# ELISA sample handling carousel

**Who needs it and why**
- We test dry, ground samples for customers and build our own lab platforms. Technicians still fill extraction tubes by hand, which is slow and mixes dust between samples.
- We need a carousel of ten tubes with a station that doses each sample into its tube.

**What it must do**
- Dose up to 0.1 kg: 130 mL into a 38 x 148 mm tube or 45 mL into a 29 x 104 mm tube (flat bottoms, 1.5 mm walls). Supply one seat for each size; more are ordered as needed.
- Deliver a dose within 2 minutes and bring up the next tube within 1 s.
- Report a missing tube.
- Hold a loaded sample if power fails.
- Clean itself between samples. Parts the dose touches come off for washing with hand tools.

**Fit**
- Four M6 pillars, 241 x 208 mm.
- From the left front pillar's top, a ledge 153 mm higher: M6 threads at (-166, 200), (-117, 200), (-117, 251); 6 mm dowel at (-180, 251).
- Space in motion: 800 x 400 x 500 mm, of which 40 mm lies below the pillar tops.
- One M12 A-coded socket: 24 V, at most 96 W, RS-485 and stop loop. A stop cuts motor power; the controller stays live.
- Air at 0.5 bar; a 16 mm suction hose.

**Limits**
- One person lifts it in: 10 kg at most.
- Indoors, 15 to 35 °C, dusty.
- Anything that stands out takes a hand's push of 100 N.

**Business**
- Ten a year, at €6,000 each for parts and assembly.
- Made by a small machine shop. No tooling that ten units can't repay; one fitter with hand tools.

## Design

## What the dose and the platform ask

The sample is dry powder with an angle of repose of perhaps 40°. It must leave its vessel slowly, cross to a tube mouth as narrow as 26 mm, and leave little behind. The tubes must pass under the delivery point.

Three load cases matter:

- **Indexing.** A step is 36°. At 72°/s with a 0.1 s ramp it takes 0.6 s. Even with 5 kg all at the 160 mm rim, that needs 5 × 0.16² × 12.6 = 1.6 N m.
- **Tipping.** About 1.5 kg at no more than 0.1 m from the axis needs 1.5 N m.
- **A hand.** 100 N on whatever stands out furthest.

## Pouring instead of gating

A gate under a hopper has a seam where powder stays. A one-piece cup that tips has none at its outlet, so I tip a cup over a chute.

| Choice | Taken | Alternative | Why it loses |
|---|---|---|---|
| Tipping axis | near the rim, 37 mm from the cup's axis | through the cup's centre | the pouring edge would move 137 mm, not 16 |
| Chute | 19°, vibrated | 50°, still | over the same 113 mm it falls 135 mm, not 39; the swinging cup would reach about 530 mm, over the 500 limit |
| Carousel drive | belt round the rim, 10.5:1 | same motor on the spindle | 0.55 N m against 1.6 needed |
| Belt path | two idlers on its back | none | the pulley would hold 3.2 teeth, not 5 |
| Base plate | aluminium | steel | 2.4 kg more, which breaks the 10 kg limit |

The cup tips quickly to 35°, then creeps at 1°/s to 135°: 100 s. It holds about 220 mL, so 130 mL lies some 38 mm below the rim and can't spill in the quick part.

## Getting powder into a 26 mm mouth

The chute is a cone that closes to a half-round lip 17 mm wide. The lip ends 9.7 mm before the tube's axis, 3.3 mm inside the slim tube's inner wall. Its underside clears the highest rim by 2.5 mm.

Cup and chute each carry a small motor with an eccentric weight at 100 Hz. 74 g mm gives the cup 29 N; 23 g mm gives the chute 9 N. The cup floats in silicone foam and the chute on four rubber mounts of 5 N/mm, so the shaking stays with the sample.

Both tubes stand in the same pockets, one in a sleeve and one in a raised holder, with their rims within 0.5 mm of one height. An O-ring in each pocket grips the insert.

## Turning ten tubes

The wheel is 320 mm across, with pockets on a 122 mm radius. It has 105 teeth of section L and is split in mid-tooth, so each half has its own belt flange and its teeth are milled from the open side. Two dowels, not opposite each other, let the halves meet only one way. One sits in a hole and the other in a slot, so their spacing can't bind.

The NEMA 23 stepper gives 0.55 × 10.5, about 5.4 N m after losses. A full 1.8° step moves a tube 0.37 mm. The belt is set to 22 N a strand. Stall pull is 36 N, so the slack side keeps 22 - 18 = 4 N. The motor's shaft sees 44 N at 29 mm, 1.3 N m.

The hub runs on two 6004 bearings on a fixed spindle, preloaded by a wave washer.

## Holding a full cup without power

A gear motor drives a bought worm set (40:1) and a spur pair (18 to 54 teeth), 120:1 in all. At the 0.8 A limit it gives 0.11 × 120 × 0.42 = 5.5 N m, against 1.5 needed. The worm's lead angle is atan(0.8/14) = 3.3°, so it locks itself down to a friction of about 0.054. A separate brake would add cost and mass.

A stall puts 5.5 / 0.016 = 344 N on the 4 mm hard-stop pin.

The arm's shaft runs in a 6900 and a 6800 bearing. 100 N on the air nipple's end bends the 10 mm shaft with 14.9 N m: 152 MPa. It also puts 12.6 N m across the arm. At 4 mm thick, that would see 198 MPa at the upper frame screws. The cup's own weight adds about 0.5 N m, which would take it to the steel's yield of 205. So the arm is 5 mm thick: 205 × (4/5)² = 131 MPa, for less than 0.1 kg more.

## Made ten at a time

A €5,000 mould would add €500 to each unit in its first year, so every plastic piece made for this product is cut from stock. The worm set, the belt and the bearings are bought.

| Pieces | Material | Process and what it asks |
|---|---|---|
| Base, disc, rim, motor plate, upright | 6061 | milled; flat plates, few set-ups |
| Gear housing, cover, motor flange | 6061 | milled; pockets open straight to the cutter |
| Hub, pockets, bearing sleeve, cup plate | 6061 | turned; bores in line |
| Cup | 6061, anodised | turned in one piece |
| Spindle, arm shaft, standoffs | 303 | turned |
| Output gear, pinion | 42CrMo4 | turned, hobbed |
| Tube sleeve and holder | acetal | turned |
| Cup frame | acetal | milled; brass inserts for screws |
| Arm | 304 | laser-cut, then countersunk |
| Shelf, socket bracket | 5052 | laser-cut, one bend |
| Chute, its legs and motor clamp | 316 | pressed cone; sawn; milled; welded |
| Hood | 6061 | milled |
| Station bracket | 6063 angle | sawn, drilled |

## Air, dust and wires

Between samples, air enters the tipped cup through a nipple with a check valve flush with the wall. A hood over the chute draws off the dust. The nipple travels on a 70 mm radius, so its hose needs a swivel and slack.

Only the cup vibrator's lead crosses the tipping joint. It rolls in a 135 mm loop, bent no tighter than 16 mm. The station's wires meet on a small board and leave as one plugged cable.

The controller hangs under the base. The stop loop opens a relay and a transistor in the motor rail; the 5 V logic stays live. An inductive sensor finds home. A laser looks up through each pocket at the tube's floor, four steps from the chute.

## Building and servicing it

The fitter mounts the spindle, then the motor plate, lowers the carousel and tensions the belt by drawing the plate out. The station is built on its upright and dropped on the platform's dowel. For washing, the cup lifts out after one screw and the nipple. With the cup out, the chute comes off after four knurled nuts and its motor clamp.

## Check against the brief

| Target | Verdict |
|---|---|
| Ten tubes, two sizes, one seat each | met: ten pockets, a sleeve, a holder |
| 0.1 kg; 130 and 45 mL | met when level: cup 220 mL, tubes 141 and 54 mL. A 40° heap under the lip peaks 12 mm above its mean, and 130 mL leaves 11.4: to be tested, and the lip moved inward if it spills |
| Dose in 2 min | about 101 s by motion; powder flow to be tested |
| Next tube in 1 s | met: 0.6 s |
| Missing tube reported | to be tested with dusty tubes |
| Sample held without power | to be tested; vibration can loosen a self-locking worm |
| Cleaning between samples | to be tested; carry-over is unmeasured |
| Washing with hand tools | met: cup and chute come off as above |
| Pillars, ledge, socket, hoses | met: holes 241 x 208 mm, bracket seat 153 mm higher with holes and dowel as asked, M12 socket, 16 mm pipe; the air hose's swing is to be tested |
| Space in motion | met: about 710 x 333 x 430 mm of 800 x 400 x 500, 30 of 40 below the pillar tops |
| 10 kg | estimated at 9 kg; to be weighed |
| 24 V, 96 W | met: motors 2.75 A, 66 W; 4 A main fuse |
| Stop cuts motors only | so by the circuit; to be tested |
| 100 N push | missed for a push along the swing on the cup's motor clamp: with the cup's weight, 100 × 0.186 + 1.5 = 20 N m on the gears, against 5.5 in a stall. The tipping gears, their key and the arm's shaft must be worked out for this push and strengthened where they fall short, which may ask for a deeper gearbox. Missed on the chute too, as told below. The rest is to be tested; at the nipple's end the arm sees 131 MPa of the 205 it can bear, but the shaft 152, to which the cup's weight and the notch at its shoulder must be added |
| 15 to 35 °C, dust | to be tested; inserts have 0.2 mm of nominal clearance |
| €6,000 | not costed: parts and assembly must be priced before release; serves the choice of cut stock, a rim belt and a bought worm set |
| Ten a year, no costly tooling | no moulds; the chute's simple press tool is not costed. Whether one fitter can press in the ten pockets with hand tools must be worked out |

Weak spots that stay open:

- The 19 mm idlers are small for bending a belt backwards. Low tension and slow use help, but the belt's maker must name the least diameter, and the idlers grow if they fall short.
- A hand on the chute compresses its mounts and can press the lip onto a tube: 100 / (4 × 5) = 5 mm, with 2.5 free. It needs a stop beneath.
- Shelf and hood are estimated to ring near 120 Hz, so the chute's motor must stay at 100. It has only a switch, so it needs a speed control, or the shelf a stiffening rib.
- The carousel has no brake; only motor current holds it. 100 N at the rim, 16 N m against 5.4, turns it; how the controller then stops the pour must be worked out.

To the buyer: the model that follows still has tipping gears, with their key and shaft, that are laid out only for a stall. This holds up its release, since a hand's push along the swing could damage the gears or the arm's shaft. The chute's stop isn't in the model yet either.

design.py (build123d, millimetres) builds the pieces and their assembly, and ends with product, the parts list, where each made piece names the folder of its shop programs. Its other words: bodies: what moves as one, the first standing still; joins: how the copies of a body hold; joints: a tree, each at 0 in the pose drawn; flexible: thin and springy; couples: gears, screws, belts and cables; cables: drawn only; order: each copy with the way it comes from, and how far; show: about six seconds of the product at work; stands: false if it is held, hung or bolted down; mounted: what a wall, door or bench holds; part_of: the larger machine; in_place: wound, tied or threaded where it sits; yearly: how many are made in a year; spec: the ratings, loads, sizes and flows of such a product; drives: what moves each axis; tools: tool points with their payload. Part 1 of 4:

FILE: design.py
"""ELISA sample handling carousel: ten belt-indexed tube pockets, and a station that tips a cup of dry, ground sample over a chute while vibrators keep it flowing."""

import math

from build123d import *


# ---- fasteners
PITCH = {2: 0.4, 3: 0.5, 4: 0.7, 5: 0.8, 6: 1.0}
CLEAR = {2: 2.4, 3: 3.4, 4: 4.5, 5: 5.5, 6: 6.6}
CAP_HEAD = {3: 5.5, 4: 7, 5: 8.5, 6: 10}
CBORE = {3: 6, 4: 8}
BUTTON_HEAD = {3: 5.7, 4: 7.6, 5: 9.5}
HEX_KEY = {3: 2.5, 4: 3, 5: 4, 6: 5}
SUNK_HEAD = 2.24  # ISO 10642 head, in screw diameters
LEAD_IN = 0.5
EDGE = 0.3
DOWEL_D, DOWEL_L = 4, 10
PRESS, SLIP = -0.02, 0.02  # reamed holes for bought pins and shafts
TURNED_PRESS = 0.08  # twice IT8 on 30 to 50
BUSH_FLANGE_T = 1
BEARING_PRESS = -0.01  # seats of the small bearings

# ---- base and spindle
BASE_X0, BASE_X1, BASE_W, BASE_T, BASE_Z = -42, 222, 226, 8, 30
BASE_TOP = BASE_Z + BASE_T
# The platform carries the base on four M6 pillars, between which the board hangs; a driver reaches the inner two through an empty pocket
BASE_HOLES = [(x, y) for x in (BASE_X0 + 8, BASE_X1 - 15) for y in (-104, 104)]
SPINDLE_PILOT, SPINDLE_PILOT_L, SPINDLE_FLANGE, SPINDLE_FLANGE_T, SPINDLE_PCD = 16, 4, 76, 4, 64
SPINDLE_SHOULDER, SPINDLE_L, SPINDLE_LEAD_IN, SPINDLE_THREAD, SPINDLE_TAP = 24, 44, 1, 6, 14
HUB_BEARING = (20, 42, 12)  # 6004
HUB_BEARING_Z, HUB_SPACER_L, HUB_SPACER_WEB, SPACER_FLOAT, PRELOAD_GAP = 47, 8, 4, 0.5, 0.3
HUB_SHOULDER_Z = HUB_BEARING_Z + 2 * HUB_BEARING[2] + HUB_SPACER_L
HUB_CIRCLIP = (44.5, 1.75, 5.9, 4.1)  # DIN 472 42: groove, thickness, lug, width
WAVE_OD, WAVE_ID, WAVE_T, WAVE_H = 28, 20.3, 0.3, 0.9  # 1.8 high when free
END_WASHER_Z, END_WASHER_T = HUB_SHOULDER_Z + WAVE_H, 6
END_WASHER_RECESS = BASE_TOP + SPINDLE_L - END_WASHER_Z

# ---- carousel
DISC_D, DISC_T, DISC_TOP, FLANGE_T = 320, 8, 85, 2.5  # 11 between the flanges, for a belt of 9.5
DISC_Z = DISC_TOP - DISC_T
RIM_Z = DISC_Z - DISC_T
RIM_BORE = 264
DISC_TURN = 2.5
POCKETS, POCKET_CIRCLE = 10, 122
STEP = 360 / POCKETS
HUB_SCREW_R, SPARE_HOLE_R, RIM_SCREW_R = 39, 77, 141
RIM_DOWEL_R, RIM_DOWEL_TURNS = 150, (STEP / 2, 180 - STEP / 2)  # not opposite, so that the rim fits only with its teeth in line with the disc's
RIM_DOWEL_DEPTH = DOWEL_L / 2 + 0.3
RIM_SLOT_W, RIM_SLOT_TRAVEL = DOWEL_D + 2 * SLIP, 1  # the first dowel places the rim; the second only clocks it, in a slot that points at the first
RELIEF_R0, RELIEF_R1, RELIEF_DEPTH = 46, 93, 4
RECESS_D, RECESS_DEPTH = 59, 1
RIM_CBORE_DEPTH, RIM_SCALLOP = 4.4, 52
HUB_D, HUB_Z, HUB_TOP, HUB_NECK, HUB_FLANGE, HUB_FLANGE_T = 52, 42.5, 87, 37, 88, 6
CAP_D, CAP_T, STUB_D, STUB_H = 48, 4, 14, 8
CAP_SPIGOT_L, CAP_BORE, CAP_RING, CAP_GROOVE, CAP_GROOVE_W = 5, 30, (34, 1.5), 34.4, 2
STUB_THREAD, STUB_TAP = 6, 7  # for a puller
POCKET_SEAT, POCKET_BORE, POCKET_FLANGE, POCKET_COLLAR = 50, 45, 61, 62
POCKET_UP, POCKET_DOWN, POCKET_FLOOR = 13, 21, 2.5
POCKET_SIGHT, SLEEVE_SIGHT, HOLDER_SIGHT = 36, 20, 12  # the tube sensor looks up through these
POCKET_NECK, POCKET_NECK_Z, POCKET_NECK_W = 58, 3, 2
POCKET_SCREW_Z, POCKET_SCREW_TURN = 9, 30
GRIP_RING, GRIP_RING_Z, GRIP_GROOVE, GRIP_GROOVE_W = (44.5, 1.5), -13, 47.4, 2
FLOOR_Z = DISC_TOP - POCKET_DOWN + POCKET_FLOOR
INSERT_D = POCKET_BORE - 0.2  # what stands in a pocket stays free in the pressed-in bore when warm, squeezes its O-ring by an eighth, and pulls out at about 50 N
INSERT_NOSE_D, INSERT_NOSE_L = 43.7, 2  # a lead-in of 15 degrees
SLEEVE_H, SLEEVE_FLOOR = 61.5, 2
LARGE_TUBE, SLIM_TUBE = (38, 148, 1.5), (29, 104, 1.5)  # diameter, length, wall
HOLDER_STEM, HOLDER_CUP_Z, HOLDER_D, HOLDER_H, HOLDER_MOUTH, HOLDER_FLOOR_Z = 20, 44, 39, 88.5, 33, 46.5
HOLDER_FOOT_H, HOLDER_PILOT = 14.5, POCKET_SIGHT - 0.1  # the foot fits the pocket's bore, and its pilot the hole in the floor

# ---- belt drive, ISO 5296 section L
BELT_PITCH, BELT_TEETH, RIM_TEETH, PULLEY_TEETH = 9.525, 124, 105, 10
BELT_W, BELT_LAND, BELT_BACK = 9.5, 0.38, 1.3  # 465 L 037
# Newtons a strand, set by drawing the plate out with a spring balance at 31 N before its screws are tightened. The stepper's stall pulls 36 N, so no strand goes slack;
# its shaft bears 1.3 N m, of the 1.5 that a NEMA 23 allows
BELT_TENSION = 22
BELT_TOOTH = (4.65, 3.25, 1.9)  # root, tip, height
GROOVE_BOTTOM, GROOVE_DEPTH, GROOVE_FLANK, GROOVE_ROUND = 3.1, 2.67, 20, 1.3
RIM_PITCH_R, PULLEY_PITCH_R = (n * BELT_PITCH / (2 * math.pi) for n in (RIM_TEETH, PULLEY_TEETH))
BELT_Z = DISC_Z - BELT_W / 2
RIM_PHASE = 180 - DISC_TURN  # the groove that lies opposite the pulley
MOTOR_X, MOTOR_D, MOTOR_L = 264, 56, 48
MOTOR_SHAFT_L, MOTOR_FLAT_L = 35, 25  # the shaft reaches through the belt's whole width
NEMA_SIDE, NEMA_SQUARE, NEMA_PILOT, NEMA_FLANGE_T, NEMA_SHAFT, NEMA_FLAT = 56.4, 47.14, 38.1, 5, 8, 3.5  # NEMA 23
NEMA_SEAT = NEMA_PILOT + 0.1
LEAD_TURN = 133  # the stepper's leads leave toward the rear
PLATE_X0, PLATE_X1, PLATE_W, PLATE_T, PLATE_CORNER = 149, 291, 106, 6, 2
PLATE_Z = MOTOR_L
PLATE_TOP = PLATE_Z + PLATE_T
PLATE_SLOTS, SLOT_TRAVEL = [(x, y) for x in (164, 200) for y in (-44.5, 44.5)], 15
PLATE_PILLAR = (4, 7, PLATE_Z - BASE_TOP, 8, 8)  # thread, flats, height, stud, depth of the tapped hole
PULLEY_Z, PULLEY_HUB, PULLEY_HUB_L, PULLEY_FLANGE, PULLEY_FLANGE_T, PULLEY_L = 51, 19.5, 15.5, 37, 1.5, 37
PULLEY_SCREW_Z, PULLEY_SCREW_L = 10, 6  # two set screws a quarter turn apart, one on the shaft's flat
IDLER_BEARING = (6, 19, 6)  # 626
IDLER_X, IDLER_Y = 213, PULLEY_PITCH_R + BELT_BACK + IDLER_BEARING[1] / 2
IDLER_Z = DISC_Z - IDLER_BEARING[2] / 2  # in the belt's middle: the flanges of rim and pulley keep the belt over their whole width
POST_D, POST_SHOULDER, POST_SHOULDER_H = 14, 9, 2
POST_H = IDLER_Z - PLATE_TOP - POST_SHOULDER_H
IDLER_POST_L = POST_H + POST_SHOULDER_H + IDLER_BEARING[2] - 0.2

# ---- station; x and z of its plates are measured from the tipping axis
PIVOT_X, PIVOT_Z, TIP_RANGE = -228, 265, 135
# The cup takes one dose of 0.1 kg at most: up to 130 mL for the large tube, 45 for the slim one. From POUR_FROM on, before any sample slides, the vibrators run
# and the arm creeps: the cup then gives under 6 mL a second, half of what the chute carries
TIP_SPEED, POUR_FROM, POUR_SPEED = 70, 35, 1
ARM_Y, ARM_T, ARM_HUB_R, ARM_SLOPE, ARM_SCREW_R = 39, 5, 22, 38, 15
ARM_X0, ARM_X1, ARM_Z0 = -77, 11, -134
ARM_WINDOW = (-37, -84, 50, 78)  # middle, width, height
ARM_CLIP = (3.5, -126.5)
ARM_PILOT, ARM_PILOT_L, ARM_RECESS_DEPTH = 20, 1.5, 1.7
COUPLER_D, COUPLER_L, COUPLER_Z, COUPLER_CLIP = 10, 60, -105, (4, -60)  # the cup vibrator's plug and socket
UPRIGHT_Y, UPRIGHT_T, TOWER_HALF, TOWER_CORNER = 66, 10, 42, 20
UPRIGHT_X1, UPRIGHT_STEP_Z, UPRIGHT_Z0, UPRIGHT_BLEND, UPRIGHT_CORNER = 86, -66, -140, 10, 3
UPRIGHT_BACK = UPRIGHT_Y + UPRIGHT_T
LEAD_D, LOOP_CLIP, CHUTE_CLIP = 2.5, (-35, -77.5), (34, -32.5)  # the vibrators' leads, and their clips before and behind the upright
LOOP_TOP, LOOP_SIDE = (11, -21), (27, -31)  # the cup lead's loop with the arm at rest
BRACKET_X0, BRACKET_TOP, BRACKET_W, BRACKET_H, BRACKET_T = 5, -77, 80, 60, 5
BRACKET_SCREWS = [(x, z) for x in (18, 76) for z in (-130, -90)]
BRACKET_HOLES = [(28, 20), (77, 20), (77, 71)]  # M6 to the platform, each open from above
BRACKET_DOWEL, BRACKET_DOWEL_D = (14, 71), 6  # under the gearbox: it drops over the platform's dowel
BOSS_D, BOSS_L, BARREL_D, BARREL_PILOT, BARREL_SCREW_R = 42, 12, 32, 19, 13
BOSS_Y = UPRIGHT_Y - BOSS_L
SLEEVE_MOUTH, SLEEVE_SHOULDER, SLEEVE_RELIEF = 15, 17, 20
STANDOFF_D, STANDOFF_L, STANDOFF_STUD, STANDOFF_RELIEF, STANDOFF_TAP = 8, 51, 8, 1.8, 10
STANDOFFS = [(-17, 34.5), (17, 34.5), (12, -58), (-36, -45)]
SHAFT_Y = ARM_Y + ARM_T
SHAFT_FLANGE_T, SHAFT_L, SHAFT_PITCH, SHAFT_THREAD_L = 8.5, 102.5, 0.75, 5.5
ARM_BEARING, ARM_BEARING_Y, SEAL = (10, 22, 6), 65, (12, 24, 7)  # 6900
SLIM_BEARING, REAR_BEARING_Y = (10, 19, 5), 113  # 6800, behind the arm's shaft and under the worm
BOSS_CIRCLIP = (23, 1, 4.2, 2.5)  # DIN 472 22
SPACER_D, SPACER_NOSE = 13, 2.5
BEARING_SPACER_L = REAR_BEARING_Y - ARM_BEARING_Y - ARM_BEARING[2]
STOP_R, STOP_TURN, STOP_SPARE, STOP_GROOVE_W, STOP_GROOVE_DEPTH, STOP_PIN_L = 16, 45, 1, 5, 4.5, 12
STOP_PIN_Y = BOSS_Y + STOP_GROOVE_DEPTH - 0.5 - STOP_PIN_L
KEY_W, KEY_L, KEY_SINK, KEY_RISE, KEY_Y = 3, 8, 1.8, 1.4, 135.7  # DIN 6885 B, which bears over its whole length
KEYWAY_L = KEY_L + KEY_W

# ---- gearbox
HOUSING_Y = UPRIGHT_BACK + STANDOFF_L
HOUSING_T, HOUSING_WALL, COVER_T, COVER_RIM, COVER_PLAY = 24, 4, 3, 2, 0.05
COVER_Y = HOUSING_Y + HOUSING_T - COVER_T
HOUSING_Z0 = -64
HOUSING_OUTLINE = [(0, 44, 35), (21, 39.5, 7), (37, 0, 26), (27.5, -42, 10), (16, HOUSING_Z0, 5), (-50, HOUSING_Z0, 4), (-50, -50, 10), (-37, 0, 26), (-21, 39.5, 7)]  # x, z, radius
COVER_SCREWS = [(0, 36), (24, -29), (-7, -57.5), (-36, -30)]
STANDOFF_GRIP = 7
MODULE, PRESSURE_ANGLE, BACKLASH = 1, 20, 0.1
GEAR_TEETH, PINION_TEETH = 54, 18
LAY_Z = -MODULE * (GEAR_TEETH + PINION_TEETH) / 2
WORM_MODULE, WORM_D, WHEEL_TEETH = 0.8, 14, 40  # a stock set; with a lead angle of 3.3 degrees it locks itself
WORM_LEAD, WORM_TIP, WORM_ROOT = math.pi * WORM_MODULE, WORM_D + 2 * WORM_MODULE, WORM_D - 2.5 * WORM_MODULE
WORM_X, WORM_Y = -(WORM_D + WHEEL_TEETH * WORM_MODULE) / 2, 139
WORM_BORE, WORM_HUB, WORM_HUB_L, WORM_L = 6, 11, 6, 16
WHEEL_D, WHEEL_BORE, WHEEL_W = 34.4, 14, 6
WHEEL_CROWN_D, WHEEL_WRAP = 20, 60  # the gaps curve a little wider than the worm, so that their edges stay free and let grease in
GEAR_Y, GEAR_W, GEAR_HUB, GEAR_L = 131.5, 4, 18, 10
GEAR_BORE = ARM_BEARING[0] + SLIP
GEAR_ROOM, WHEEL_ROOM, WORM_ROOM, WORM_ROOM_L, WORM_ROOM_W = 59, 36, 16.5, 22, 24
LAY_PIN, LAY_PIN_L, LAY_PIN_FOOT, LAY_PIN_SEAT, LAY_PIN_SPARE = 6, 20, 8, 3, 0.3  # pressed home in the housing; the cover steadies its end
LAY_JOURNAL = LAY_PIN - SLIP  # f7, as a wrapped bush asks
LAY_BUSH, LAY_END_PLAY = (8.04, 6.02, 10), 0.2  # outside when free, bore when fitted, length
PINION_BORE = 8.02  # the wheel's press fit closes it by 0.013, to 8 H7
PINION_W, PINION_SEAT = 4.6, WHEEL_BORE + 0.04
PINION_FRONT = WORM_Y - WHEEL_W / 2 - HOUSING_Y - HOUSING_WALL - LAY_END_PLAY
COVER_BOSS_D, COVER_BOSS_H = 18, COVER_Y - WORM_Y - WHEEL_W / 2 - LAY_END_PLAY
COVER_SEAT = HOUSING_Y + HOUSING_WALL - LAY_PIN_SEAT + LAY_PIN_L + LAY_PIN_SPARE - COVER_Y + COVER_BOSS_H
FLANGE_D, MOTOR_FLANGE_T, FLANGE_EAR_X, FLANGE_EAR_D, FLANGE_HOLE = 38, 10, 22, 7.5, 17
GEARMOTOR_D, GEARMOTOR_L, GEARMOTOR_PILOT, GEARMOTOR_PILOT_H, GEARMOTOR_PCD, GEARMOTOR_SHAFT, GEARMOTOR_SHAFT_L, GEARMOTOR_FLAT = 36, 94, 22, 2.5, 28, 6, 20, 2.5
FLANGE_SEAT, FLANGE_SEAT_DEPTH = GEARMOTOR_PILOT + 0.1, GEARMOTOR_PILOT_H + 0.5
GEARMOTOR_Z = PIVOT_Z + HOUSING_Z0 - MOTOR_FLANGE_T
# Heights on the worm's shaft are measured from the gear motor's face
WORM_BEARING_PROUD = 1.5  # the bearing stands out of the motor's flange, and pilots it in the housing
WORM_BEARING_Z = MOTOR_FLANGE_T + WORM_BEARING_PROUD - SLIM_BEARING[2]
WORM_CIRCLIP = (9.6, 1, 3.3, 1.8)  # DIN 471 10: groove, thickness, lug, width
WORM_SHAFT_Z, WORM_SHAFT_HUB, WORM_SHAFT_SHOULDER, WORM_SCREW_Z, WORM_JOURNAL_L = 4, 14, 12.5, 16.5, 4.5
WORM_MESH = PIVOT_Z + LAY_Z - GEARMOTOR_Z
WORM_Z, WORM_END = WORM_MESH - WORM_L / 2 - WORM_HUB_L, WORM_MESH + WORM_L / 2
WORM_PIN_D, WORM_PIN_L, WORM_PIN_Z = 2, 10, WORM_Z + WORM_HUB_L / 2
WORM_BORE_L = GEARMOTOR_SHAFT_L - WORM_SHAFT_Z + 0.5
WORM_BUSH, WORM_BUSH_GAP = (4, 5.5, 4, 9.5), 0.7  # it guides the shaft's free end, and takes no thrust: bore, outside, length, flange
WORM_BUSH_Z = HOUSING_Z0 - MOTOR_FLANGE_T + WORM_END + WORM_BUSH_GAP + BUSH_FLANGE_T
TARGET_R, TARGET_TURN, SENSOR_GAP = 16, 225, 0.8
SMALL_SENSOR, LARGE_SENSOR = (5, 0.5, 22), (8, 1, 45)  # thread, pitch, length
COVER_CLIP = (-35, -56)

# ---- cup and frame
CUP_X, CUP_Y = -265, -5
FRAME_SIDE, FRAME_H, FRAME_Z, FRAME_BORE = 80, 99, 126, 62
WINDOW_W, WINDOW_H, WINDOW_Z, WINDOW_CORNER = 40, 80, 50.5, 7
FRAME_SCREWS = [(x, z) for x in (-32, 32) for z in (29, 84)]
FRAME_INSERT = (4, 5.6, 8, 8)  # flanged, so that the screws clamp only metal: thread, outside, length, flange
FRAME_BOSS_D, FRAME_BOSS_H = 12, ARM_Y - CUP_Y - FRAME_SIDE / 2 - BUSH_FLANGE_T
# Cup, plate and vibrator, 0.6 kg, float in silicone foam of 15 kPa: they resonate near 55 Hz, and shake by 0.17 mm (7 g) at 100 Hz
FOAM_T, FLOAT_GAP = 4, 2
FRAME_RECESS, FRAME_RECESS_CORNER = 74, 26
CUP_RING_D, CUP_RING_BORE, CUP_RING_Z = 65.5, 55.5, 219  # the cup squeezes it by a quarter
RETAINER_T, RETAINER_CORNER, RETAINER_INSERT = 2, 3, (4, 3, 5)  # the insert: outside, thread, length
RETAINER_SCREWS = [(x, y) for x in (-32.5, 32.5) for y in (-32.5, 32.5)]
CUP_PLATE_D, CUP_PLATE_T, CUP_PLATE_BORE, CUP_SPIGOT_H, CUP_TAP = FRAME_RECESS - 2 * FLOAT_GAP, 2.5, 32, 17, 8
CUP_Z = FRAME_Z + FOAM_T + CUP_PLATE_T / 2
CUP_D, CUP_H, CUP_MOUTH, CUP_MOUTH_L = 58, 137, 56, 28
CUP_BORE, CUP_TAPER_L, CUP_FLOOR, CUP_SKIRT, CUP_SKIRT_L, CUP_NOSE_D, CUP_NOSE_L = 46, 16, 21, 50, 18, 54, 5
CUP_LOCK_Z, CUP_LOCK_SEAT, SPOT_DEPTH = 12, 8, 0.5  # with this screw and the nipple out, the cup lifts out for washing
CUP_SCREWS = [(x, y) for x in (-17.5, 17.5) for y in (-8, 8)]
NIPPLE_Z, NIPPLE_THREAD, NIPPLE_PITCH, NIPPLE_RELIEF, NIPPLE_BORE = 206, 8, 0.75, 1.4, 3
NIPPLE_THREAD_L = (CUP_D - CUP_BORE) / 2 - SPOT_DEPTH  # it ends flush with the cup's bore
NIPPLE_MOUTH, NIPPLE_MOUTH_Z, NIPPLE_KEY, NIPPLE_KEY_L = 4, 14, 4.05, 5
PORT_SEAT, PORT_RING, PORT_RECESS = 11, (7, 1), 8.6
PORT_LEAD_IN, PORT_LEAD_ANGLE, PORT_ROUNDS = 0.8, 20, (0.1, 0.5)  # the O-ring's lead-in, rounded at its mouth and its foot, ISO 3601-2
PORT_MOUTH = PORT_RECESS + 2 * PORT_LEAD_IN * math.tan(math.radians(PORT_LEAD_ANGLE))
NIPPLE_LAND, NIPPLE_LAND_L = 8.5, 0.6  # it pushes the O-ring past the lead-in
PORT_DEPTH = NIPPLE_LAND_L + NIPPLE_RELIEF
VALVE_D, VALVE_L, VALVE_POPPET = 5, 8, 1  # a check valve in the nipple's tip keeps the sample out of it
NIPPLE_STEPS = [(10.5, 2), (9, 19.5), (7, 21.5), (9.5, 44.5), (7.5, 50.5)]  # diameter, and where it ends
CLAMP_SIDE, CLAMP_TOP, CLAMP_BOTTOM, CLAMP_EAR_W, CLAMP_EAR_H, CLAMP_SLIT = 44, 19, -15, 20, 10, 2
CLAMP_HEAD_W, CLAMP_HEAD_L, CLAMP_HEAD_Z = 46, 54, 6.5
CLAMP_VENTS, VENT_D = [(-12, 2), (12, 2)], 3.3
CLAMP_SCREW_Z = CLAMP_BOTTOM - CLAMP_EAR_H / 2
CLAMP_CBORE, CLAMP_PLAY, CLAMP_CLIP_Z = 5.5, 0.04, -10
CUP_MOTOR, CUP_MOTOR_FLAT, CUP_MOTOR_Y = (27.7, 38, 3), 1, 6  # diameter, length and shaft
CUP_MOTOR_Z = CUP_Z - CUP_PLATE_T - CLAMP_TOP
ECCENTRIC_GAP, CUP_ECCENTRIC = 3, (12, 3.5, 8)  # radius, hub's radius, thickness: 74 g mm, 29 N
WEIGHT_SCREW, WEIGHT_SCREW_L, WEIGHT_TURN = 2, 4, 30  # each weight slides on, and a set screw holds it on the shaft's flat

# ---- chute
# The trough is a cone, and closes to a half-round spout that ends low over the near side of the tube
CHUTE_X, CHUTE_Z, CHUTE_SLOPE = -245, 259.5, 19
CHUTE_L, CHUTE_T, CHUTE_TAPER, CHUTE_LIP_R, CHUTE_TOP_DEPTH = 120, 1, 10, 8.5, 9.5
CHUTE_APEX = CHUTE_L + CHUTE_LIP_R / math.tan(math.radians(CHUTE_TAPER))
CHUTE_NOTCH_R, CHUTE_NOTCH_DEPTH, CHUTE_TIP = 26, 12.5, 1.5
LEG_D = 8
# The chute, 0.24 kg, bounces near 45 Hz and rocks near 70 on four soft mounts; at 100 Hz it shakes by 0.12 mm in the middle and 0.23 at the lip
BOBBIN_D, BOBBIN_H, BOBBIN_STUD = 8, 13, 6  # they fill the gap under the legs
LONG_LEG, SHORT_LEG = (-210, 15.5), (-151, 7)  # x, and distance from the chute's middle
CHUTE_MOTOR, CHUTE_MOTOR_FLAT, CHUTE_MOTOR_RECESS, CHUTE_ECCENTRIC = (24.4, 31, 2.3), 0.85, 12, (9, 3, 6)  # 23 g mm, 9 N
SADDLE_X, SADDLE_Y, SADDLE_Z, SADDLE_TOP = -187, -17, 224, 30
SADDLE_W, SADDLE_L, SADDLE_BOTTOM, SADDLE_EAR_W, SADDLE_EAR_H, SADDLE_SLIT = 30, 26, -14, 10, 8, 1.5
SADDLE_SCREW_Y, SADDLE_SCREW_Z = 18, SADDLE_BOTTOM - SADDLE_EAR_H / 2
SHELF_X, SHELF_W, SHELF_L, SHELF_TOP, SHELF_FLANGE = -180.5, 68, 96, 197, 26
SHELF_T = 3
SHELF_SCREW_X, SHELF_SCREW_Z, SHELF_SLOT_TRAVEL = 18.5, 181, 4
HOOD_X, HOOD_Y, HOOD_Z, HOOD_SLOPE = -160.5, -17, 249, 16
HOOD_L, HOOD_T, HOOD_LIP, HOOD_NECK_W, HOOD_NECK_Y, HOOD_DEPTH = 88, 15, 6, 34, 36, 50
HOOD_WALL, HOOD_SCREWS = 2.5, (-13, -3.5)
HOOD_MOUTH_W, HOOD_DUCT, HOOD_PORT, HOOD_PORT_DEPTH = 19, 11, (6.5, 38), 13.5  # the way of the suction
PIPE_D, PIPE_WALL, PIPE_L, PIPE_MITRE, PIPE_PLAY, PIPE_HOLE = 16, 1, 78, 37, 0.2, 19  # for the platform's suction hose of 16, under the shelf
STAND_X, STAND_W, STAND_T, STAND_SCREW_X, STAND_TAP = -170, 20, 6, 5, 6

# ---- electrics
BOARD_X, BOARD_Y, BOARD_L, BOARD_W, BOARD_T, BOARD_GAP = 25, 10, 120, 90, 1.6, 6
BOARD_HOLES = [(x, y) for x in (-55, 55) for y in (-40, 40)]
BOARD_Z = BASE_Z - BOARD_GAP
SOCKET_INSET, SOCKET_H = 9.5, 3
SOCKETS = {  # keyed side-entry sockets: the way the cable leaves, and the place along that edge
    "host": ((0, -1), 0), "home": ((0, -1), -22), "tube": ((0, -1), 38), "stepper": ((1, 0), -12), "encoder": ((1, 0), 8), "station": ((-1, 0), 0)}
JUNCTION, JUNCTION_L, JUNCTION_W, JUNCTION_HOLES = (-24, -82), 52, 60, [(-6, -22), (-6, 10), (21, -4)]  # the station's board, behind the upright
JUNCTION_SOCKETS = {"trunk": ((0, 1), 6), "tip": ((-1, 0), 16), "rest": ((-1, 0), 0.5), "pour": ((-1, 0), -11), "cup": ((-1, 0), -22), "chute": ((0, -1), 14)}
BOARD_PILLAR = (3, 5.5, BOARD_GAP, 6, 5)
INLET_Y, INLET_Z, INLET_W, INLET_H, INLET_T, INLET_FOOT, INLET_HOLE, INLET_SCREW_X, INLET_SCREW_Y = 108, 14, 44, 29, 2, 20, 16.2, 16, 14  # M12 socket, M16 body
BASE_CLIP, HARNESS_CLIP, CLIP_REACH, CLIP_T, CLIP_TAP, TRUNK_D = (150, 70), (BASE_X0 + 6, 60), 8, 2.4, 6.7, 7
TRUNK_X = JUNCTION[0] + JUNCTION_SOCKETS["trunk"][1]
TRUNK_CLIP = (TRUNK_X + CLIP_REACH + TRUNK_D / 2, -133)
HOME_TURN, TUBE_SENSOR_TURN, FLAG_SPACER = DISC_TURN + 3 * STEP, DISC_TURN + STEP, 10
FLAG_Z = DISC_Z + RELIEF_DEPTH - FLAG_SPACER
HOME_TOP, TUBE_SENSOR_TOP = FLAG_Z - 5, DISC_TOP - POCKET_DOWN - 4

UP = (Align.CENTER, Align.CENTER, Align.MIN)
DOWN = (Align.CENTER, Align.CENTER, Align.MAX)
FLIP = Rot(180, 0, 0)
FORWARD, BACKWARD = Rot(90, 0, 0), Rot(-90, 0, 0)  # a piece's z toward -y, toward +y


def polar(radius, angle):
    return radius * math.cos(math.radians(angle)), radius * math.sin(math.radians(angle))


def ring_of(radius, count, start=0):
    return [polar(radius, start + k * 360 / count) for k in range(count)]


HUB_SCREWS, SPARE_HOLES, RIM_SCREWS = ring_of(HUB_SCREW_R, POCKETS, STEP / 2), ring_of(SPARE_HOLE_R, POCKETS), ring_of(RIM_SCREW_R, POCKETS, STEP / 2)
RIM_DOWELS, POCKET_PLACES = [polar(RIM_DOWEL_R, turn) for turn in RIM_DOWEL_TURNS], ring_of(POCKET_CIRCLE, POCKETS)
SPINDLE_SCREWS, ARM_SCREWS, BARREL_SCREWS, GEARMOTOR_SCREWS = ring_of(SPINDLE_PCD / 2, 4, 45), ring_of(ARM_SCREW_R, 4), ring_of(BARREL_SCREW_R, 3, 90), ring_of(GEARMOTOR_PCD / 2, 4, 45)
NEMA_SCREWS = [(x * NEMA_SQUARE / 2, y * NEMA_SQUARE / 2) for x in (-1, 1) for y in (-1, 1)]
IDLERS = [(IDLER_X, -IDLER_Y), (IDLER_X, IDLER_Y)]
HOME_SENSOR, TUBE_SENSOR = polar(SPARE_HOLE_R, HOME_TURN), polar(POCKET_CIRCLE, TUBE_SENSOR_TURN)
TIP_SENSORS = [polar(TARGET_R, TARGET_TURN), polar(TARGET_R, TARGET_TURN - TIP_RANGE)]
BOARD_SCREWS = [(BOARD_X + x, BOARD_Y - y) for x, y in BOARD_HOLES]
JUNCTION_SCREWS = [(JUNCTION[0] + x, JUNCTION[1] - y) for x, y in JUNCTION_HOLES]
INLET_SCREWS = [(BOARD_X + side * INLET_SCREW_X, INLET_Y - INLET_SCREW_Y) for side in (-1, 1)]
LEGS = [(x, CUP_Y + side * off) for x, off in (LONG_LEG, SHORT_LEG) for side in (-1, 1)]
STAND_Y = HOOD_Y + HOOD_DEPTH + STAND_T
STAND_SCREWS = [(STAND_X + side * STAND_SCREW_X, STAND_Y - STAND_T / 2) for side in (-1, 1)]
SHELF_SCREWS = [(SHELF_X + side * SHELF_SCREW_X - PIVOT_X, SHELF_SCREW_Z - PIVOT_Z) for side in (-1, 1)]
ARM_FRAME_SCREWS = [(CUP_X + x - PIVOT_X, FRAME_Z + z - PIVOT_Z) for x, z in FRAME_SCREWS]
CHUTE_PLACE = Pos(CHUTE_X, CUP_Y, CHUTE_Z) * Rot(0, CHUTE_SLOPE, 0)
TROUGH = Pos(CHUTE_APEX, 0, 0) * Rot(0, CHUTE_TAPER - 90, 0)  # the cone's apex, with z along its axis
SADDLE_CHUTE = Pos(-SADDLE_X, -SADDLE_Y, -SADDLE_Z) * CHUTE_PLACE
HOOD_PLACE = Pos(HOOD_X, HOOD_Y, HOOD_Z) * Rot(0, HOOD_SLOPE, 0)
HOOD_SCREW_POINTS = [(HOOD_PLACE * Pos(s, HOOD_DEPTH, HOOD_T / 2)).position for s in HOOD_SCREWS]
STAND_HOLES = [(p.X - STAND_X, p.Z - SHELF_TOP) for p in HOOD_SCREW_POINTS]
PIPE_PLACE = HOOD_PLACE * Pos(*HOOD_PORT, HOOD_PORT_DEPTH - PIPE_D / 2 * math.tan(math.radians(PIPE_MITRE)) - PIPE_L) * Rot(0, 0, 90)
PIPE_IN_SHELF = Plane.XY.offset(SHELF_TOP - SHELF_T / 2).intersect(PIPE_PLACE.z_axis)


# ======== features that many pieces share
def half_section(*corners):
    """Half the section of a turned piece, from corners (diameter, z) or (diameter, z, chamfer)."""
    with BuildSketch() as half:
        Polygon(*[(c[0] / 2, c[1]) for c in corners], align=None)
        for d, z, size in [c for c in corners if len(c) == 3]:
            chamfer(half.vertices().sort_by_distance((d / 2, z, 0))[0], size)
    return Plane.XZ * half.sketch


def rounded_outline(*corners):
    """A flat outline from corners (x, y) or (x, y, radius)."""
    with BuildSketch() as flat:
        Polygon(*[c[:2] for c in corners], align=None)
        for x, y, radius in [c for c in corners if len(c) == 3]:
            fillet(flat.vertices().sort_by_distance((x, y, 0))[0], radius)
    return flat.sketch


def holes(places, d, depth, on=Plane.XY):
    """Holes that go from the plane against its normal."""
    with Locations(*[on.location * Pos(*p) for p in places]):
        Cylinder(d / 2, depth, align=DOWN, mode=Mode.SUBTRACT)


def tapped(places, d, depth, on=Plane.XY):
    """Blind threads, drilled three pitches deeper."""
    holes(places, d, depth, on)
    holes(places, d - PITCH[d], depth + 3 * PITCH[d], on)


def reamed(places, d, depth, on=Plane.XY):
    """Blind seats for pins, drilled a little deeper."""
    holes(places, d, depth, on)
    holes(places, round(d, 1) - 0.2, depth + 0.5, on)


def countersunk(places, d, depth, on=Plane.XY):
    """Clearance holes for ISO 10642 screws."""
    holes(places, CLEAR[d], depth, on)
    with Locations(*[on.location * Pos(*p) for p in places]):
        Cone(CLEAR[d] / 2, SUNK_HEAD * d / 2, (SUNK_HEAD * d - CLEAR[d]) / 2, align=DOWN, mode=Mode.SUBTRACT)


def led_in(places, d, on=Plane.XY, size=LEAD_IN):
    """Chamfers at the mouths of holes."""
    with Locations(*[on.location * Pos(*p) for p in places]):
        Cone(d / 2, d / 2 + size, size, align=DOWN, mode=Mode.SUBTRACT)


def top(z):
    return Plane.XY.offset(z)


def under(z):
    """The plane at z that looks down; its y runs against the piece's."""
    return Plane((0, 0, z), x_dir=(1, 0, 0), z_dir=(0, 0, -1))


def left(x):
    """The plane at x that looks toward -x; its x runs against the piece's y."""
    return Plane((x, 0, 0), x_dir=(0, -1, 0), z_dir=(-1, 0, 0))


def rear(y):
    """The plane at y that looks back; its x runs against the piece's."""
    return Plane((0, y, 0), x_dir=(-1, 0, 0), z_dir=(0, 1, 0))


def flipped(places):
    return [(x, -y) for x, y in places]


def toothed(pitch_edges, teeth, start=0):
    """A wheel's outline from the edges of one pitch."""
    return Face(Wire([Rot(0, 0, start + k * 360 / teeth) * edge for k in range(teeth) for edge in pitch_edges]))


def belt_groove(teeth):
    """Half a groove of an L pulley on +x: its mouth, where the flank meets the rounding, the rounding's middle, and its end on the floor."""
    radius, flank = teeth * BELT_PITCH / (2 * math.pi) - BELT_LAND, math.radians(GROOVE_FLANK)
    floor, flat = radius - GROOVE_DEPTH, GROOVE_BOTTOM / 2 - GROOVE_ROUND * math.tan(math.pi / 4 - flank / 2)
    on_round = lambda angle: Vector(floor + GROOVE_ROUND, flat) + Vector(polar(GROOVE_ROUND, angle))
    foot, way = on_round(90 + GROOVE_FLANK), Vector(polar(1, GROOVE_FLANK))
    mouth = foot + way * (math.sqrt(foot.dot(way) ** 2 + radius ** 2 - foot.dot(foot)) - foot.dot(way))
    return mouth, foot, on_round(135 + GROOVE_FLANK / 2), on_round(180)


def belt_wheel(teeth, start=0):
    """The toothed outline of an L pulley, with a groove at the angle start."""
    mouth, foot, middle, floor = belt_groove(teeth)
    other = lambda p: Vector(p.X, -p.Y)
    with BuildLine() as pitch:
        Line(other(mouth), other(foot))
        ThreePointArc(other(foot), other(middle), other(floor))
        Line(other(floor), floor)
        ThreePointArc(floor, middle, foot)
        Line(foot, mouth)
        ThreePointArc(mouth, polar(mouth.length, 180 / teeth), other(mouth).rotate(Axis.Z, 360 / teeth))
    return toothed(pitch.edges(), teeth, start)


def tooth_flank(module, teeth, addendum=1):
    """An involute flank from root to tip, as radii and angles from the tooth's middle."""
    radius, angle = module * teeth / 2, math.radians(PRESSURE_ANGLE)
    base, tip, root = radius * math.cos(angle), radius + addendum * module, radius - 1.25 * module
    involute = lambda a: math.tan(a) - a
    half = lambda r: math.degrees(math.pi / (2 * teeth) - BACKLASH / (2 * radius) + involute(angle) - involute(math.acos(min(base / r, 1))))
    return [(r, half(r)) for k in range(6) for r in [root + (tip - root) * k / 5]]


def gear_outline(teeth):
    """Spur teeth, the first on +x."""
    flank = tooth_flank(MODULE, teeth)
    (root, foot), (tip, land) = flank[0], flank[-1]
    with BuildLine() as pitch:
        Spline(*[polar(r, -a) for r, a in flank])
        ThreePointArc(polar(tip, -land), (tip, 0), polar(tip, land))
        Spline(*[polar(r, a) for r, a in flank[::-1]])
        ThreePointArc(polar(root, foot), polar(root, 180 / teeth), polar(root, 360 / teeth - foot))
    return toothed(pitch.edges(), teeth)


def bent_angle(foot, leg, t):
    """Section of a sheet angle in y and z, bent at a radius of its thickness: its outer corner at the origin, the foot toward -y, the leg toward -z."""
    return Plane.YZ * rounded_outline((0, 0, 2 * t), (-foot, 0), (-foot, -t), (-t, -t, t), (-t, -leg), (0, -leg))


# ======== base and carousel
def make_base_plate():
    face = top(BASE_T)
    with BuildPart() as base:
        with Locations(((BASE_X0 + BASE_X1) / 2, 0)):
            Box(BASE_X1 - BASE_X0, BASE_W, BASE_T, align=UP)
        holes(BASE_HOLES, CLEAR[6], BASE_T, face)
        holes([(0, 0)], SPINDLE_PILOT, BASE_T, face)
        led_in([(0, 0)], SPINDLE_PILOT, face)
        holes(SPINDLE_SCREWS, 5, BASE_T, face)
        holes(PLATE_SLOTS + INLET_SCREWS + [BASE_CLIP, HARNESS_CLIP], 4, BASE_T, face)
        holes(BOARD_SCREWS, 3, BASE_T, face)
        holes([HOME_SENSOR, TUBE_SENSOR], LARGE_SENSOR[0], BASE_T, face)
    return base.part


def make_spindle():
    """Its seat is g6: the upper inner ring slides under the wave washer."""
    d, shoulder = HUB_BEARING[0] - 0.01, HUB_BEARING_Z - BASE_TOP
    with BuildPart() as spindle:
        revolve(half_section(
            (0, -SPINDLE_PILOT_L), (SPINDLE_PILOT - 0.04, -SPINDLE_PILOT_L, LEAD_IN), (SPINDLE_PILOT - 0.04, 0), (SPINDLE_FLANGE, 0), (SPINDLE_FLANGE, SPINDLE_FLANGE_T, EDGE),
            (SPINDLE_SHOULDER, SPINDLE_FLANGE_T), (SPINDLE_SHOULDER, shoulder, EDGE), (d, shoulder), (d, SPINDLE_L, SPINDLE_LEAD_IN), (0, SPINDLE_L)), Axis.Z)
        tapped([(0, 0)], SPINDLE_THREAD, SPINDLE_TAP, top(SPINDLE_L))
        holes(SPINDLE_SCREWS, CLEAR[5], SPINDLE_FLANGE_T, top(SPINDLE_FLANGE_T))
    return spindle.part


def make_end_washer():
    """It is screwed down hard on the spindle's end; its skirt then holds the wave washer at its working height."""
    recess = HUB_BEARING[0] + 0.1
    with BuildPart() as washer:
        revolve(half_section((0, END_WASHER_RECESS), (recess, END_WASHER_RECESS), (recess, 0, EDGE), (WAVE_OD, 0, EDGE), (WAVE_OD, END_WASHER_T, EDGE), (0, END_WASHER_T)), Axis.Z)
        countersunk([(0, 0)], SPINDLE_THREAD, END_WASHER_T, top(END_WASHER_T))
    return washer.part


def make_hub():
    """z = 0 is the flange's face under the disc."""
    bottom, seat, shoulder, end = HUB_Z - DISC_Z, HUB_BEARING_Z - DISC_Z, HUB_SHOULDER_Z - DISC_Z, HUB_TOP - DISC_Z
    bore, groove, slot = HUB_BEARING[1] + PRESS, HUB_CIRCLIP[0], HUB_CIRCLIP[1] + 0.1
    with BuildPart() as hub:
        revolve(half_section(
            (bore, bottom, LEAD_IN), (HUB_D, bottom, LEAD_IN), (HUB_D, -HUB_FLANGE_T), (HUB_FLANGE, -HUB_FLANGE_T, LEAD_IN), (HUB_FLANGE, 0, LEAD_IN),
            (HUB_D - 0.04, 0), (HUB_D - 0.04, end, LEAD_IN), (HUB_NECK, end, LEAD_IN), (HUB_NECK, shoulder), (bore, shoulder),
            (bore, seat), (groove, seat), (groove, seat - slot), (bore, seat - slot)), Axis.Z)
        holes(HUB_SCREWS, CLEAR[4], HUB_FLANGE_T)
    return hub.part


def spacer_tube(outside, bore, length):
    with BuildPart() as tube:
        revolve(half_section((bore, 0, EDGE), (outside, 0, EDGE), (outside, length, EDGE), (bore, length, EDGE)), Axis.Z)
    return tube.part


def make_hub_spacer():
    """Its web keeps the spindle's spacer in the middle until the spindle finds it."""
    outside, bore, low, high = HUB_BEARING[1] - 0.2, SPINDLE_SHOULDER + SPACER_FLOAT, (HUB_SPACER_L - HUB_SPACER_WEB) / 2, (HUB_SPACER_L + HUB_SPACER_WEB) / 2
    with BuildPart() as spacer:
        revolve(half_section(
            (HUB_NECK, 0), (outside, 0, EDGE), (outside, HUB_SPACER_L, EDGE), (HUB_NECK, HUB_SPACER_L), (HUB_NECK, high), (bore, high, LEAD_IN), (bore, low, LEAD_IN), (HUB_NECK, low)), Axis.Z)
    return spacer.part


def make_spindle_spacer():
    """Shorter than the hub's spacer by more than the bearings' end play: the wave washer preloads the bearings, and the end screw can't crush them."""
    return spacer_tube(SPINDLE_SHOULDER, HUB_BEARING[0] + 0.1, HUB_SPACER_L - PRELOAD_GAP)


def make_hub_cap():
    """An O-ring holds it in the hub's neck; it pulls out by its stub."""
    spigot, low, high = HUB_NECK - 0.1, -(CAP_SPIGOT_L + CAP_GROOVE_W) / 2, -(CAP_SPIGOT_L - CAP_GROOVE_W) / 2
    with BuildPart() as cap:
        revolve(half_section(
            (0, 0), (CAP_BORE, 0), (CAP_BORE, -CAP_SPIGOT_L), (spigot, -CAP_SPIGOT_L, LEAD_IN), (spigot, low), (CAP_GROOVE, low), (CAP_GROOVE, high), (spigot, high), (spigot, 0),
            (CAP_D, 0), (CAP_D, CAP_T, EDGE), (STUB_D, CAP_T), (STUB_D, CAP_T + STUB_H, EDGE), (0, CAP_T + STUB_H)), Axis.Z)
        tapped([(0, 0)], STUB_THREAD, STUB_TAP, top(CAP_T + STUB_H))
    return cap.part


def belt_track():
    """What lies outside the rim's teeth."""
    return Face(Wire.make_circle(DISC_D / 2 + 1), [belt_wheel(RIM_TEETH, RIM_PHASE).outer_wire()])


def make_disc():
    """The upper half of the toothed wheel, with the upper belt flange."""
    face = top(DISC_T)
    with BuildPart() as disc:
        Cylinder(DISC_D / 2, DISC_T, align=UP)
        with BuildSketch():
            Circle(RELIEF_R1)
            Circle(RELIEF_R0, mode=Mode.SUBTRACT)
        extrude(amount=RELIEF_DEPTH, mode=Mode.SUBTRACT)
        holes([(0, 0)], HUB_D, DISC_T, face)
        holes([(0, 0)], RECESS_D, RECESS_DEPTH, face)
        holes(POCKET_PLACES, POCKET_SEAT, DISC_T, face)
        led_in(POCKET_PLACES, POCKET_SEAT, face)
        holes(HUB_SCREWS + SPARE_HOLES + RIM_SCREWS, 4, DISC_T, face)
        reamed(flipped(RIM_DOWELS), DOWEL_D + PRESS, DOWEL_L / 2, under(0))
        extrude(belt_track(), DISC_T - FLANGE_T, mode=Mode.SUBTRACT)
    return disc.part


def make_toothed_rim():
    """The lower half of the toothed wheel, with the lower belt flange."""
    face = top(DISC_T)
    with BuildPart() as rim:
        Cylinder(DISC_D / 2, DISC_T, align=UP)
        holes([(0, 0)], RIM_BORE, DISC_T, face)
        holes(POCKET_PLACES, RIM_SCALLOP, DISC_T, face)
        holes(RIM_SCREWS, CLEAR[4], DISC_T, face)
        holes(flipped(RIM_SCREWS), CBORE[4], RIM_CBORE_DEPTH, under(0))
        reamed(RIM_DOWELS[:1], DOWEL_D + SLIP, RIM_DOWEL_DEPTH, face)
        with BuildSketch(face):
            with Locations(RIM_DOWELS[1]):
                SlotCenterToCenter(RIM_SLOT_TRAVEL, RIM_SLOT_W)
        extrude(amount=-RIM_DOWEL_DEPTH, mode=Mode.SUBTRACT)
        extrude(top(FLANGE_T) * belt_track(), DISC_T - FLANGE_T, mode=Mode.SUBTRACT)
    return rim.part

def make_pocket():
    """z = 0 is the collar's seat on the disc."""
    floor, neck_top = POCKET_FLOOR - POCKET_DOWN, POCKET_NECK_Z + POCKET_NECK_W
    low, high, press, pilot = GRIP_RING_Z - GRIP_GROOVE_W / 2, GRIP_RING_Z + GRIP_GROOVE_W / 2, POCKET_SEAT + TURNED_PRESS, POCKET_SEAT - 0.2
    with BuildPart() as pocket:
        revolve(half_section(
            (POCKET_SIGHT, -POCKET_DOWN), (pilot, -POCKET_DOWN, LEAD_IN), (pilot, -DISC_T - 1), (press, -DISC_T), (press, 0), (POCKET_COLLAR, 0),
            (POCKET_COLLAR, POCKET_NECK_Z), (POCKET_NECK, POCKET_NECK_Z), (POCKET_NECK, neck_top), (POCKET_FLANGE, neck_top), (POCKET_FLANGE, POCKET_UP, EDGE),
            (POCKET_BORE, POCKET_UP, LEAD_IN), (POCKET_BORE, high), (GRIP_GROOVE, high), (GRIP_GROOVE, low), (POCKET_BORE, low), (POCKET_BORE, floor), (POCKET_SIGHT, floor)), Axis.Z)
        holes([(0, POCKET_SCREW_Z)], 5, POCKET_COLLAR, Plane.YZ.offset(POCKET_COLLAR / 2))
    return pocket.part


def make_tube_sleeve():
    bore = LARGE_TUBE[0] + 0.3
    with BuildPart() as sleeve:
        revolve(half_section(
            (SLEEVE_SIGHT, 0), (INSERT_NOSE_D, 0), (INSERT_D, INSERT_NOSE_L), (INSERT_D, SLEEVE_H, EDGE), (bore, SLEEVE_H, LEAD_IN), (bore, SLEEVE_FLOOR), (SLEEVE_SIGHT, SLEEVE_FLOOR)), Axis.Z)
    return sleeve.part


def make_tube_holder():
    """Foot and pilot guide it over 17, so that the tube's mouth leans by about 1; z = 0 is the pocket's floor."""
    bore = SLIM_TUBE[0] + 0.3
    with BuildPart() as holder:
        revolve(half_section(
            (HOLDER_SIGHT, -POCKET_FLOOR), (HOLDER_PILOT, -POCKET_FLOOR, EDGE), (HOLDER_PILOT, 0),
            (INSERT_NOSE_D, 0), (INSERT_D, INSERT_NOSE_L), (INSERT_D, HOLDER_FOOT_H), (HOLDER_STEM, HOLDER_FOOT_H), (HOLDER_STEM, HOLDER_CUP_Z), (HOLDER_D, HOLDER_CUP_Z),
            (HOLDER_D, HOLDER_H, EDGE), (HOLDER_MOUTH, HOLDER_H), (HOLDER_MOUTH, HOLDER_H - 6), (bore, HOLDER_H - 10), (bore, HOLDER_FLOOR_Z), (HOLDER_SIGHT, HOLDER_FLOOR_Z)), Axis.Z)
    return holder.part


# ======== belt drive
def make_motor_plate():
    """The stepper's axis is the origin."""
    face = top(PLATE_T)
    with BuildPart() as plate:
        with BuildSketch():
            with Locations(((PLATE_X0 + PLATE_X1) / 2 - MOTOR_X, 0)):
                RectangleRounded(PLATE_X1 - PLATE_X0, PLATE_W, PLATE_CORNER)
            with Locations(*[(x - MOTOR_X, y) for x, y in PLATE_SLOTS]):
                SlotCenterToCenter(SLOT_TRAVEL, CLEAR[4], mode=Mode.SUBTRACT)
        extrude(amount=PLATE_T)
        holes([(0, 0)], NEMA_SEAT, PLATE_T, face)  # NEMA 23
        holes(NEMA_SCREWS, 4, PLATE_T, face)
        holes([(x - MOTOR_X, y) for x, y in IDLERS], CLEAR[4], PLATE_T, face)
    return plate.part


def make_idler_post():
    d, shoulder = IDLER_BEARING[0], POST_H + POST_SHOULDER_H
    with BuildPart() as post:
        revolve(half_section(
            (4, 0), (POST_D, 0, EDGE), (POST_D, POST_H, EDGE), (POST_SHOULDER, POST_H), (POST_SHOULDER, shoulder), (d, shoulder), (d, IDLER_POST_L, EDGE), (4, IDLER_POST_L)), Axis.Z)
    return post.part


def belt_path():
    """Half the pitch line, from the rim's far side to the pulley's, piece by piece: (length, place at a fraction along it and a distance outward)."""
    idler_r = IDLER_BEARING[1] / 2 + BELT_BACK
    reach = math.hypot(IDLER_X, IDLER_Y)
    leave = math.degrees(math.atan2(IDLER_Y, IDLER_X) + math.acos((RIM_PITCH_R + idler_r) / reach))
    arc = lambda x, y, r, start, sweep: (abs(r * math.radians(sweep)), lambda f, h: Vector(x, y) + Vector(polar(r + h, start + sweep * f)))
    line = lambda a, b: ((b(0, 0) - a(1, 0)).length, lambda f, h: a(1, h) + (b(0, h) - a(1, h)) * f)
    rim, idler, pulley = arc(0, 0, RIM_PITCH_R, 180, leave - 180), arc(IDLER_X, IDLER_Y, -idler_r, leave, 90 - leave), arc(MOTOR_X, 0, PULLEY_PITCH_R, 90, -90)
    return [rim, line(rim[1], idler[1]), idler, line(idler[1], pulley[1]), pulley]


def make_belt():
    """Its back runs on the two idlers."""
    path = belt_path()
    lengths = [length for length, _ in path]
    lengths[1] += BELT_TEETH * BELT_PITCH / 2 - sum(lengths)  # the long spans take up the last hundredths

    def point(s, h):
        for length, (_, place) in zip(lengths, path):
            if s <= length + 1e-6:
                return place(s / length, h)
            s -= length

    root, tip, high = BELT_TOOTH
    land = [(root / 2 + (BELT_PITCH - root) * k / 3, 0) for k in range(4)]
    inside = [point(k * BELT_PITCH + s, -BELT_LAND - h) for k in range(BELT_TEETH // 2) for s, h in [(tip / 2, high), *land, (BELT_PITCH - tip / 2, high)]]
    with BuildPart() as belt:
        with BuildSketch():
            with BuildLine():
                for k, (_, place) in enumerate(path):
                    if k % 2:
                        Line(place(0, BELT_BACK), place(1, BELT_BACK))
                    else:
                        ThreePointArc(*[place(f, BELT_BACK) for f in (0, 0.5, 1)])
                mirror(about=Plane.XZ)
            make_face()
            Polygon(*[(p.X, -p.Y) for p in inside], *[(p.X, p.Y) for p in inside[::-1]], align=None, mode=Mode.SUBTRACT)
        extrude(amount=BELT_W)
    return belt.part


def make_pulley():
    """Ten teeth of section L, on a long hub."""
    with BuildPart() as pulley:
        Cylinder(PULLEY_HUB / 2, PULLEY_HUB_L, align=UP)
        extrude(top(PULLEY_HUB_L) * belt_wheel(PULLEY_TEETH), PULLEY_L - PULLEY_HUB_L)
        with Locations((0, 0, PULLEY_HUB_L), (0, 0, PULLEY_L - PULLEY_FLANGE_T)):
            Cylinder(PULLEY_FLANGE / 2, PULLEY_FLANGE_T, align=UP)
        holes([(0, 0)], NEMA_SHAFT + SLIP, PULLEY_L, top(PULLEY_L))
        for side in (rear(PULLEY_HUB / 2), left(-PULLEY_HUB / 2)):
            holes([(0, PULLEY_SCREW_Z)], 4, PULLEY_HUB / 2, side)
    return pulley.part


def make_stepper():
    with BuildPart() as motor:
        with BuildSketch():
            RectangleRounded(NEMA_SIDE, NEMA_SIDE, 4)
        extrude(amount=-NEMA_FLANGE_T)
        revolve(half_section((0, -MOTOR_L), (MOTOR_D, -MOTOR_L, LEAD_IN), (MOTOR_D, 0), (NEMA_PILOT, 0), (NEMA_PILOT, 1.6, EDGE), (0, 1.6)), Axis.Z)
        holes(NEMA_SCREWS, 4.6, NEMA_FLANGE_T)
        holes([(0, 0)], NEMA_SHAFT + 0.1, 21.6, top(1.6))
    return motor.part


def flatted_shaft(d, inside, length, flat, flat_length):
    """A motor's shaft, with its flat toward +y."""
    with BuildPart() as shaft:
        revolve(half_section((0, -inside), (d, -inside), (d, length, 0.4), (0, length)), Axis.Z)
        with Locations((0, flat + d / 2, length)):
            Box(d, d, flat_length, align=DOWN, mode=Mode.SUBTRACT)
    return shaft.part


# ======== station
def make_station_bracket():
    """A length of stock angle; its corner runs along x."""
    length = UPRIGHT_X1 - BRACKET_X0
    with BuildPart() as bracket:
        extrude(Plane.YZ * rounded_outline((0, 0), (BRACKET_W, 0), (BRACKET_W, BRACKET_T), (BRACKET_T, BRACKET_T), (BRACKET_T, BRACKET_H), (0, BRACKET_H)), length)
        holes([(UPRIGHT_X1 - x, y) for x, y in BRACKET_HOLES], CLEAR[6], BRACKET_T, top(BRACKET_T))
        holes([(UPRIGHT_X1 - BRACKET_DOWEL[0], BRACKET_DOWEL[1])], BRACKET_DOWEL_D + SLIP, BRACKET_T, top(BRACKET_T))
        holes([(UPRIGHT_X1 - x, BRACKET_TOP - z) for x, z in BRACKET_SCREWS], CLEAR[6], BRACKET_T, Plane.XZ)
    return bracket.part


def make_upright():
    face = top(UPRIGHT_T)
    with BuildPart() as upright:
        extrude(rounded_outline(
            (-TOWER_HALF, UPRIGHT_Z0, UPRIGHT_CORNER), (UPRIGHT_X1, UPRIGHT_Z0, UPRIGHT_CORNER), (UPRIGHT_X1, UPRIGHT_STEP_Z, UPRIGHT_CORNER),
            (TOWER_HALF, UPRIGHT_STEP_Z, UPRIGHT_BLEND), (TOWER_HALF, TOWER_HALF, TOWER_CORNER), (-TOWER_HALF, TOWER_HALF, TOWER_CORNER)), UPRIGHT_T)
        holes([(0, 0)], BARREL_D, UPRIGHT_T, face)
        led_in([(0, 0)], BARREL_D, face)
        holes(STANDOFFS, 4, UPRIGHT_T, face)
        holes(BRACKET_SCREWS, 6, UPRIGHT_T, face)
        holes(SHELF_SCREWS, 5, UPRIGHT_T, face)
        tapped([LOOP_CLIP], 4, CLIP_TAP, face)
        tapped(flipped(JUNCTION_SCREWS), 3, BOARD_PILLAR[3] + 1, under(0))
        tapped(flipped([TRUNK_CLIP, CHUTE_CLIP]), 4, CLIP_TAP, under(0))
    return upright.part


def make_bearing_sleeve():
    """z = 0 is its face behind the arm's hub; it runs back along -z. Seal and bearings each pass the wider seats, and stop on a shoulder."""
    z = lambda y: BOSS_Y - y
    seal, front_seat, rear_seat, groove = SEAL[1], ARM_BEARING[1] + BEARING_PRESS, SLIM_BEARING[1] + BEARING_PRESS, BOSS_CIRCLIP[0]
    lip, front, rear = -LEAD_IN - SEAL[2], z(ARM_BEARING_Y), z(REAR_BEARING_Y)
    clip, stop, back = front + BOSS_CIRCLIP[1] + 0.1, front - ARM_BEARING[2], rear - SLIM_BEARING[2]
    barrel, pilot, end = BARREL_D - 0.04, BARREL_PILOT - 0.04, z(HOUSING_Y + HOUSING_WALL - 0.2)
    with BuildPart() as sleeve:
        revolve(half_section(
            (seal, 0, LEAD_IN), (BOSS_D, 0, LEAD_IN), (BOSS_D, -BOSS_L), (barrel, -BOSS_L), (barrel, z(HOUSING_Y), LEAD_IN), (pilot, z(HOUSING_Y)), (pilot, end, LEAD_IN),
            (SLEEVE_MOUTH, end), (SLEEVE_MOUTH, back - 1), (SLEEVE_SHOULDER, back - 1), (SLEEVE_SHOULDER, back), (rear_seat, back), (rear_seat, rear), (SLEEVE_RELIEF, rear + 1),
            (SLEEVE_RELIEF, stop), (front_seat, stop), (front_seat, front), (groove, front), (groove, clip), (front_seat, clip), (front_seat, lip, EDGE), (seal, lip)), Axis.Z)
        tapped(flipped(BARREL_SCREWS), 3, 7, under(z(HOUSING_Y)))
        spare = STOP_SPARE - math.degrees((STOP_GROOVE_W - DOWEL_D) / 2 / STOP_R)
        with BuildSketch():  # the hard stop's groove
            SlotArc(Edge.make_circle(STOP_R, start_angle=STOP_TURN - TIP_RANGE - spare, end_angle=STOP_TURN + spare), STOP_GROOVE_W)
        extrude(amount=-STOP_GROOVE_DEPTH, mode=Mode.SUBTRACT)
    return sleeve.part


def make_standoff():
    with BuildPart() as standoff:
        revolve(half_section(
            (0, -STANDOFF_L), (STANDOFF_D, -STANDOFF_L, EDGE), (STANDOFF_D, 0, EDGE), (3, 0), (3, STANDOFF_RELIEF), (4, STANDOFF_RELIEF), (4, STANDOFF_STUD, LEAD_IN), (0, STANDOFF_STUD)), Axis.Z)
        tapped([(0, 0)], 3, STANDOFF_TAP, under(-STANDOFF_L))
    return standoff.part


def make_arm_shaft():
    """z = 0 is the hub's face; the shaft runs back along -z."""
    d, shoulder, pilot = ARM_BEARING[0], SHAFT_Y - ARM_BEARING_Y, ARM_PILOT - 0.04
    with BuildPart() as shaft:
        revolve(half_section(
            (0, ARM_PILOT_L), (pilot, ARM_PILOT_L, EDGE), (pilot, 0), (BOSS_D, 0, EDGE), (BOSS_D, -SHAFT_FLANGE_T, LEAD_IN), (SEAL[0], -SHAFT_FLANGE_T),
            (SEAL[0], shoulder, 0.4), (d, shoulder), (d, -SHAFT_L, LEAD_IN), (0, -SHAFT_L)), Axis.Z)
        holes(ARM_SCREWS, 4, SHAFT_FLANGE_T)
        holes([polar(STOP_R, STOP_TURN)], DOWEL_D + PRESS, SHAFT_FLANGE_T)
        with BuildSketch(Plane.YZ.offset(d / 2)):
            with Locations((0, SHAFT_Y - KEY_Y)):
                SlotOverall(KEYWAY_L, KEY_W, rotation=90)
        extrude(amount=-KEY_SINK, mode=Mode.SUBTRACT)
    return shaft.part
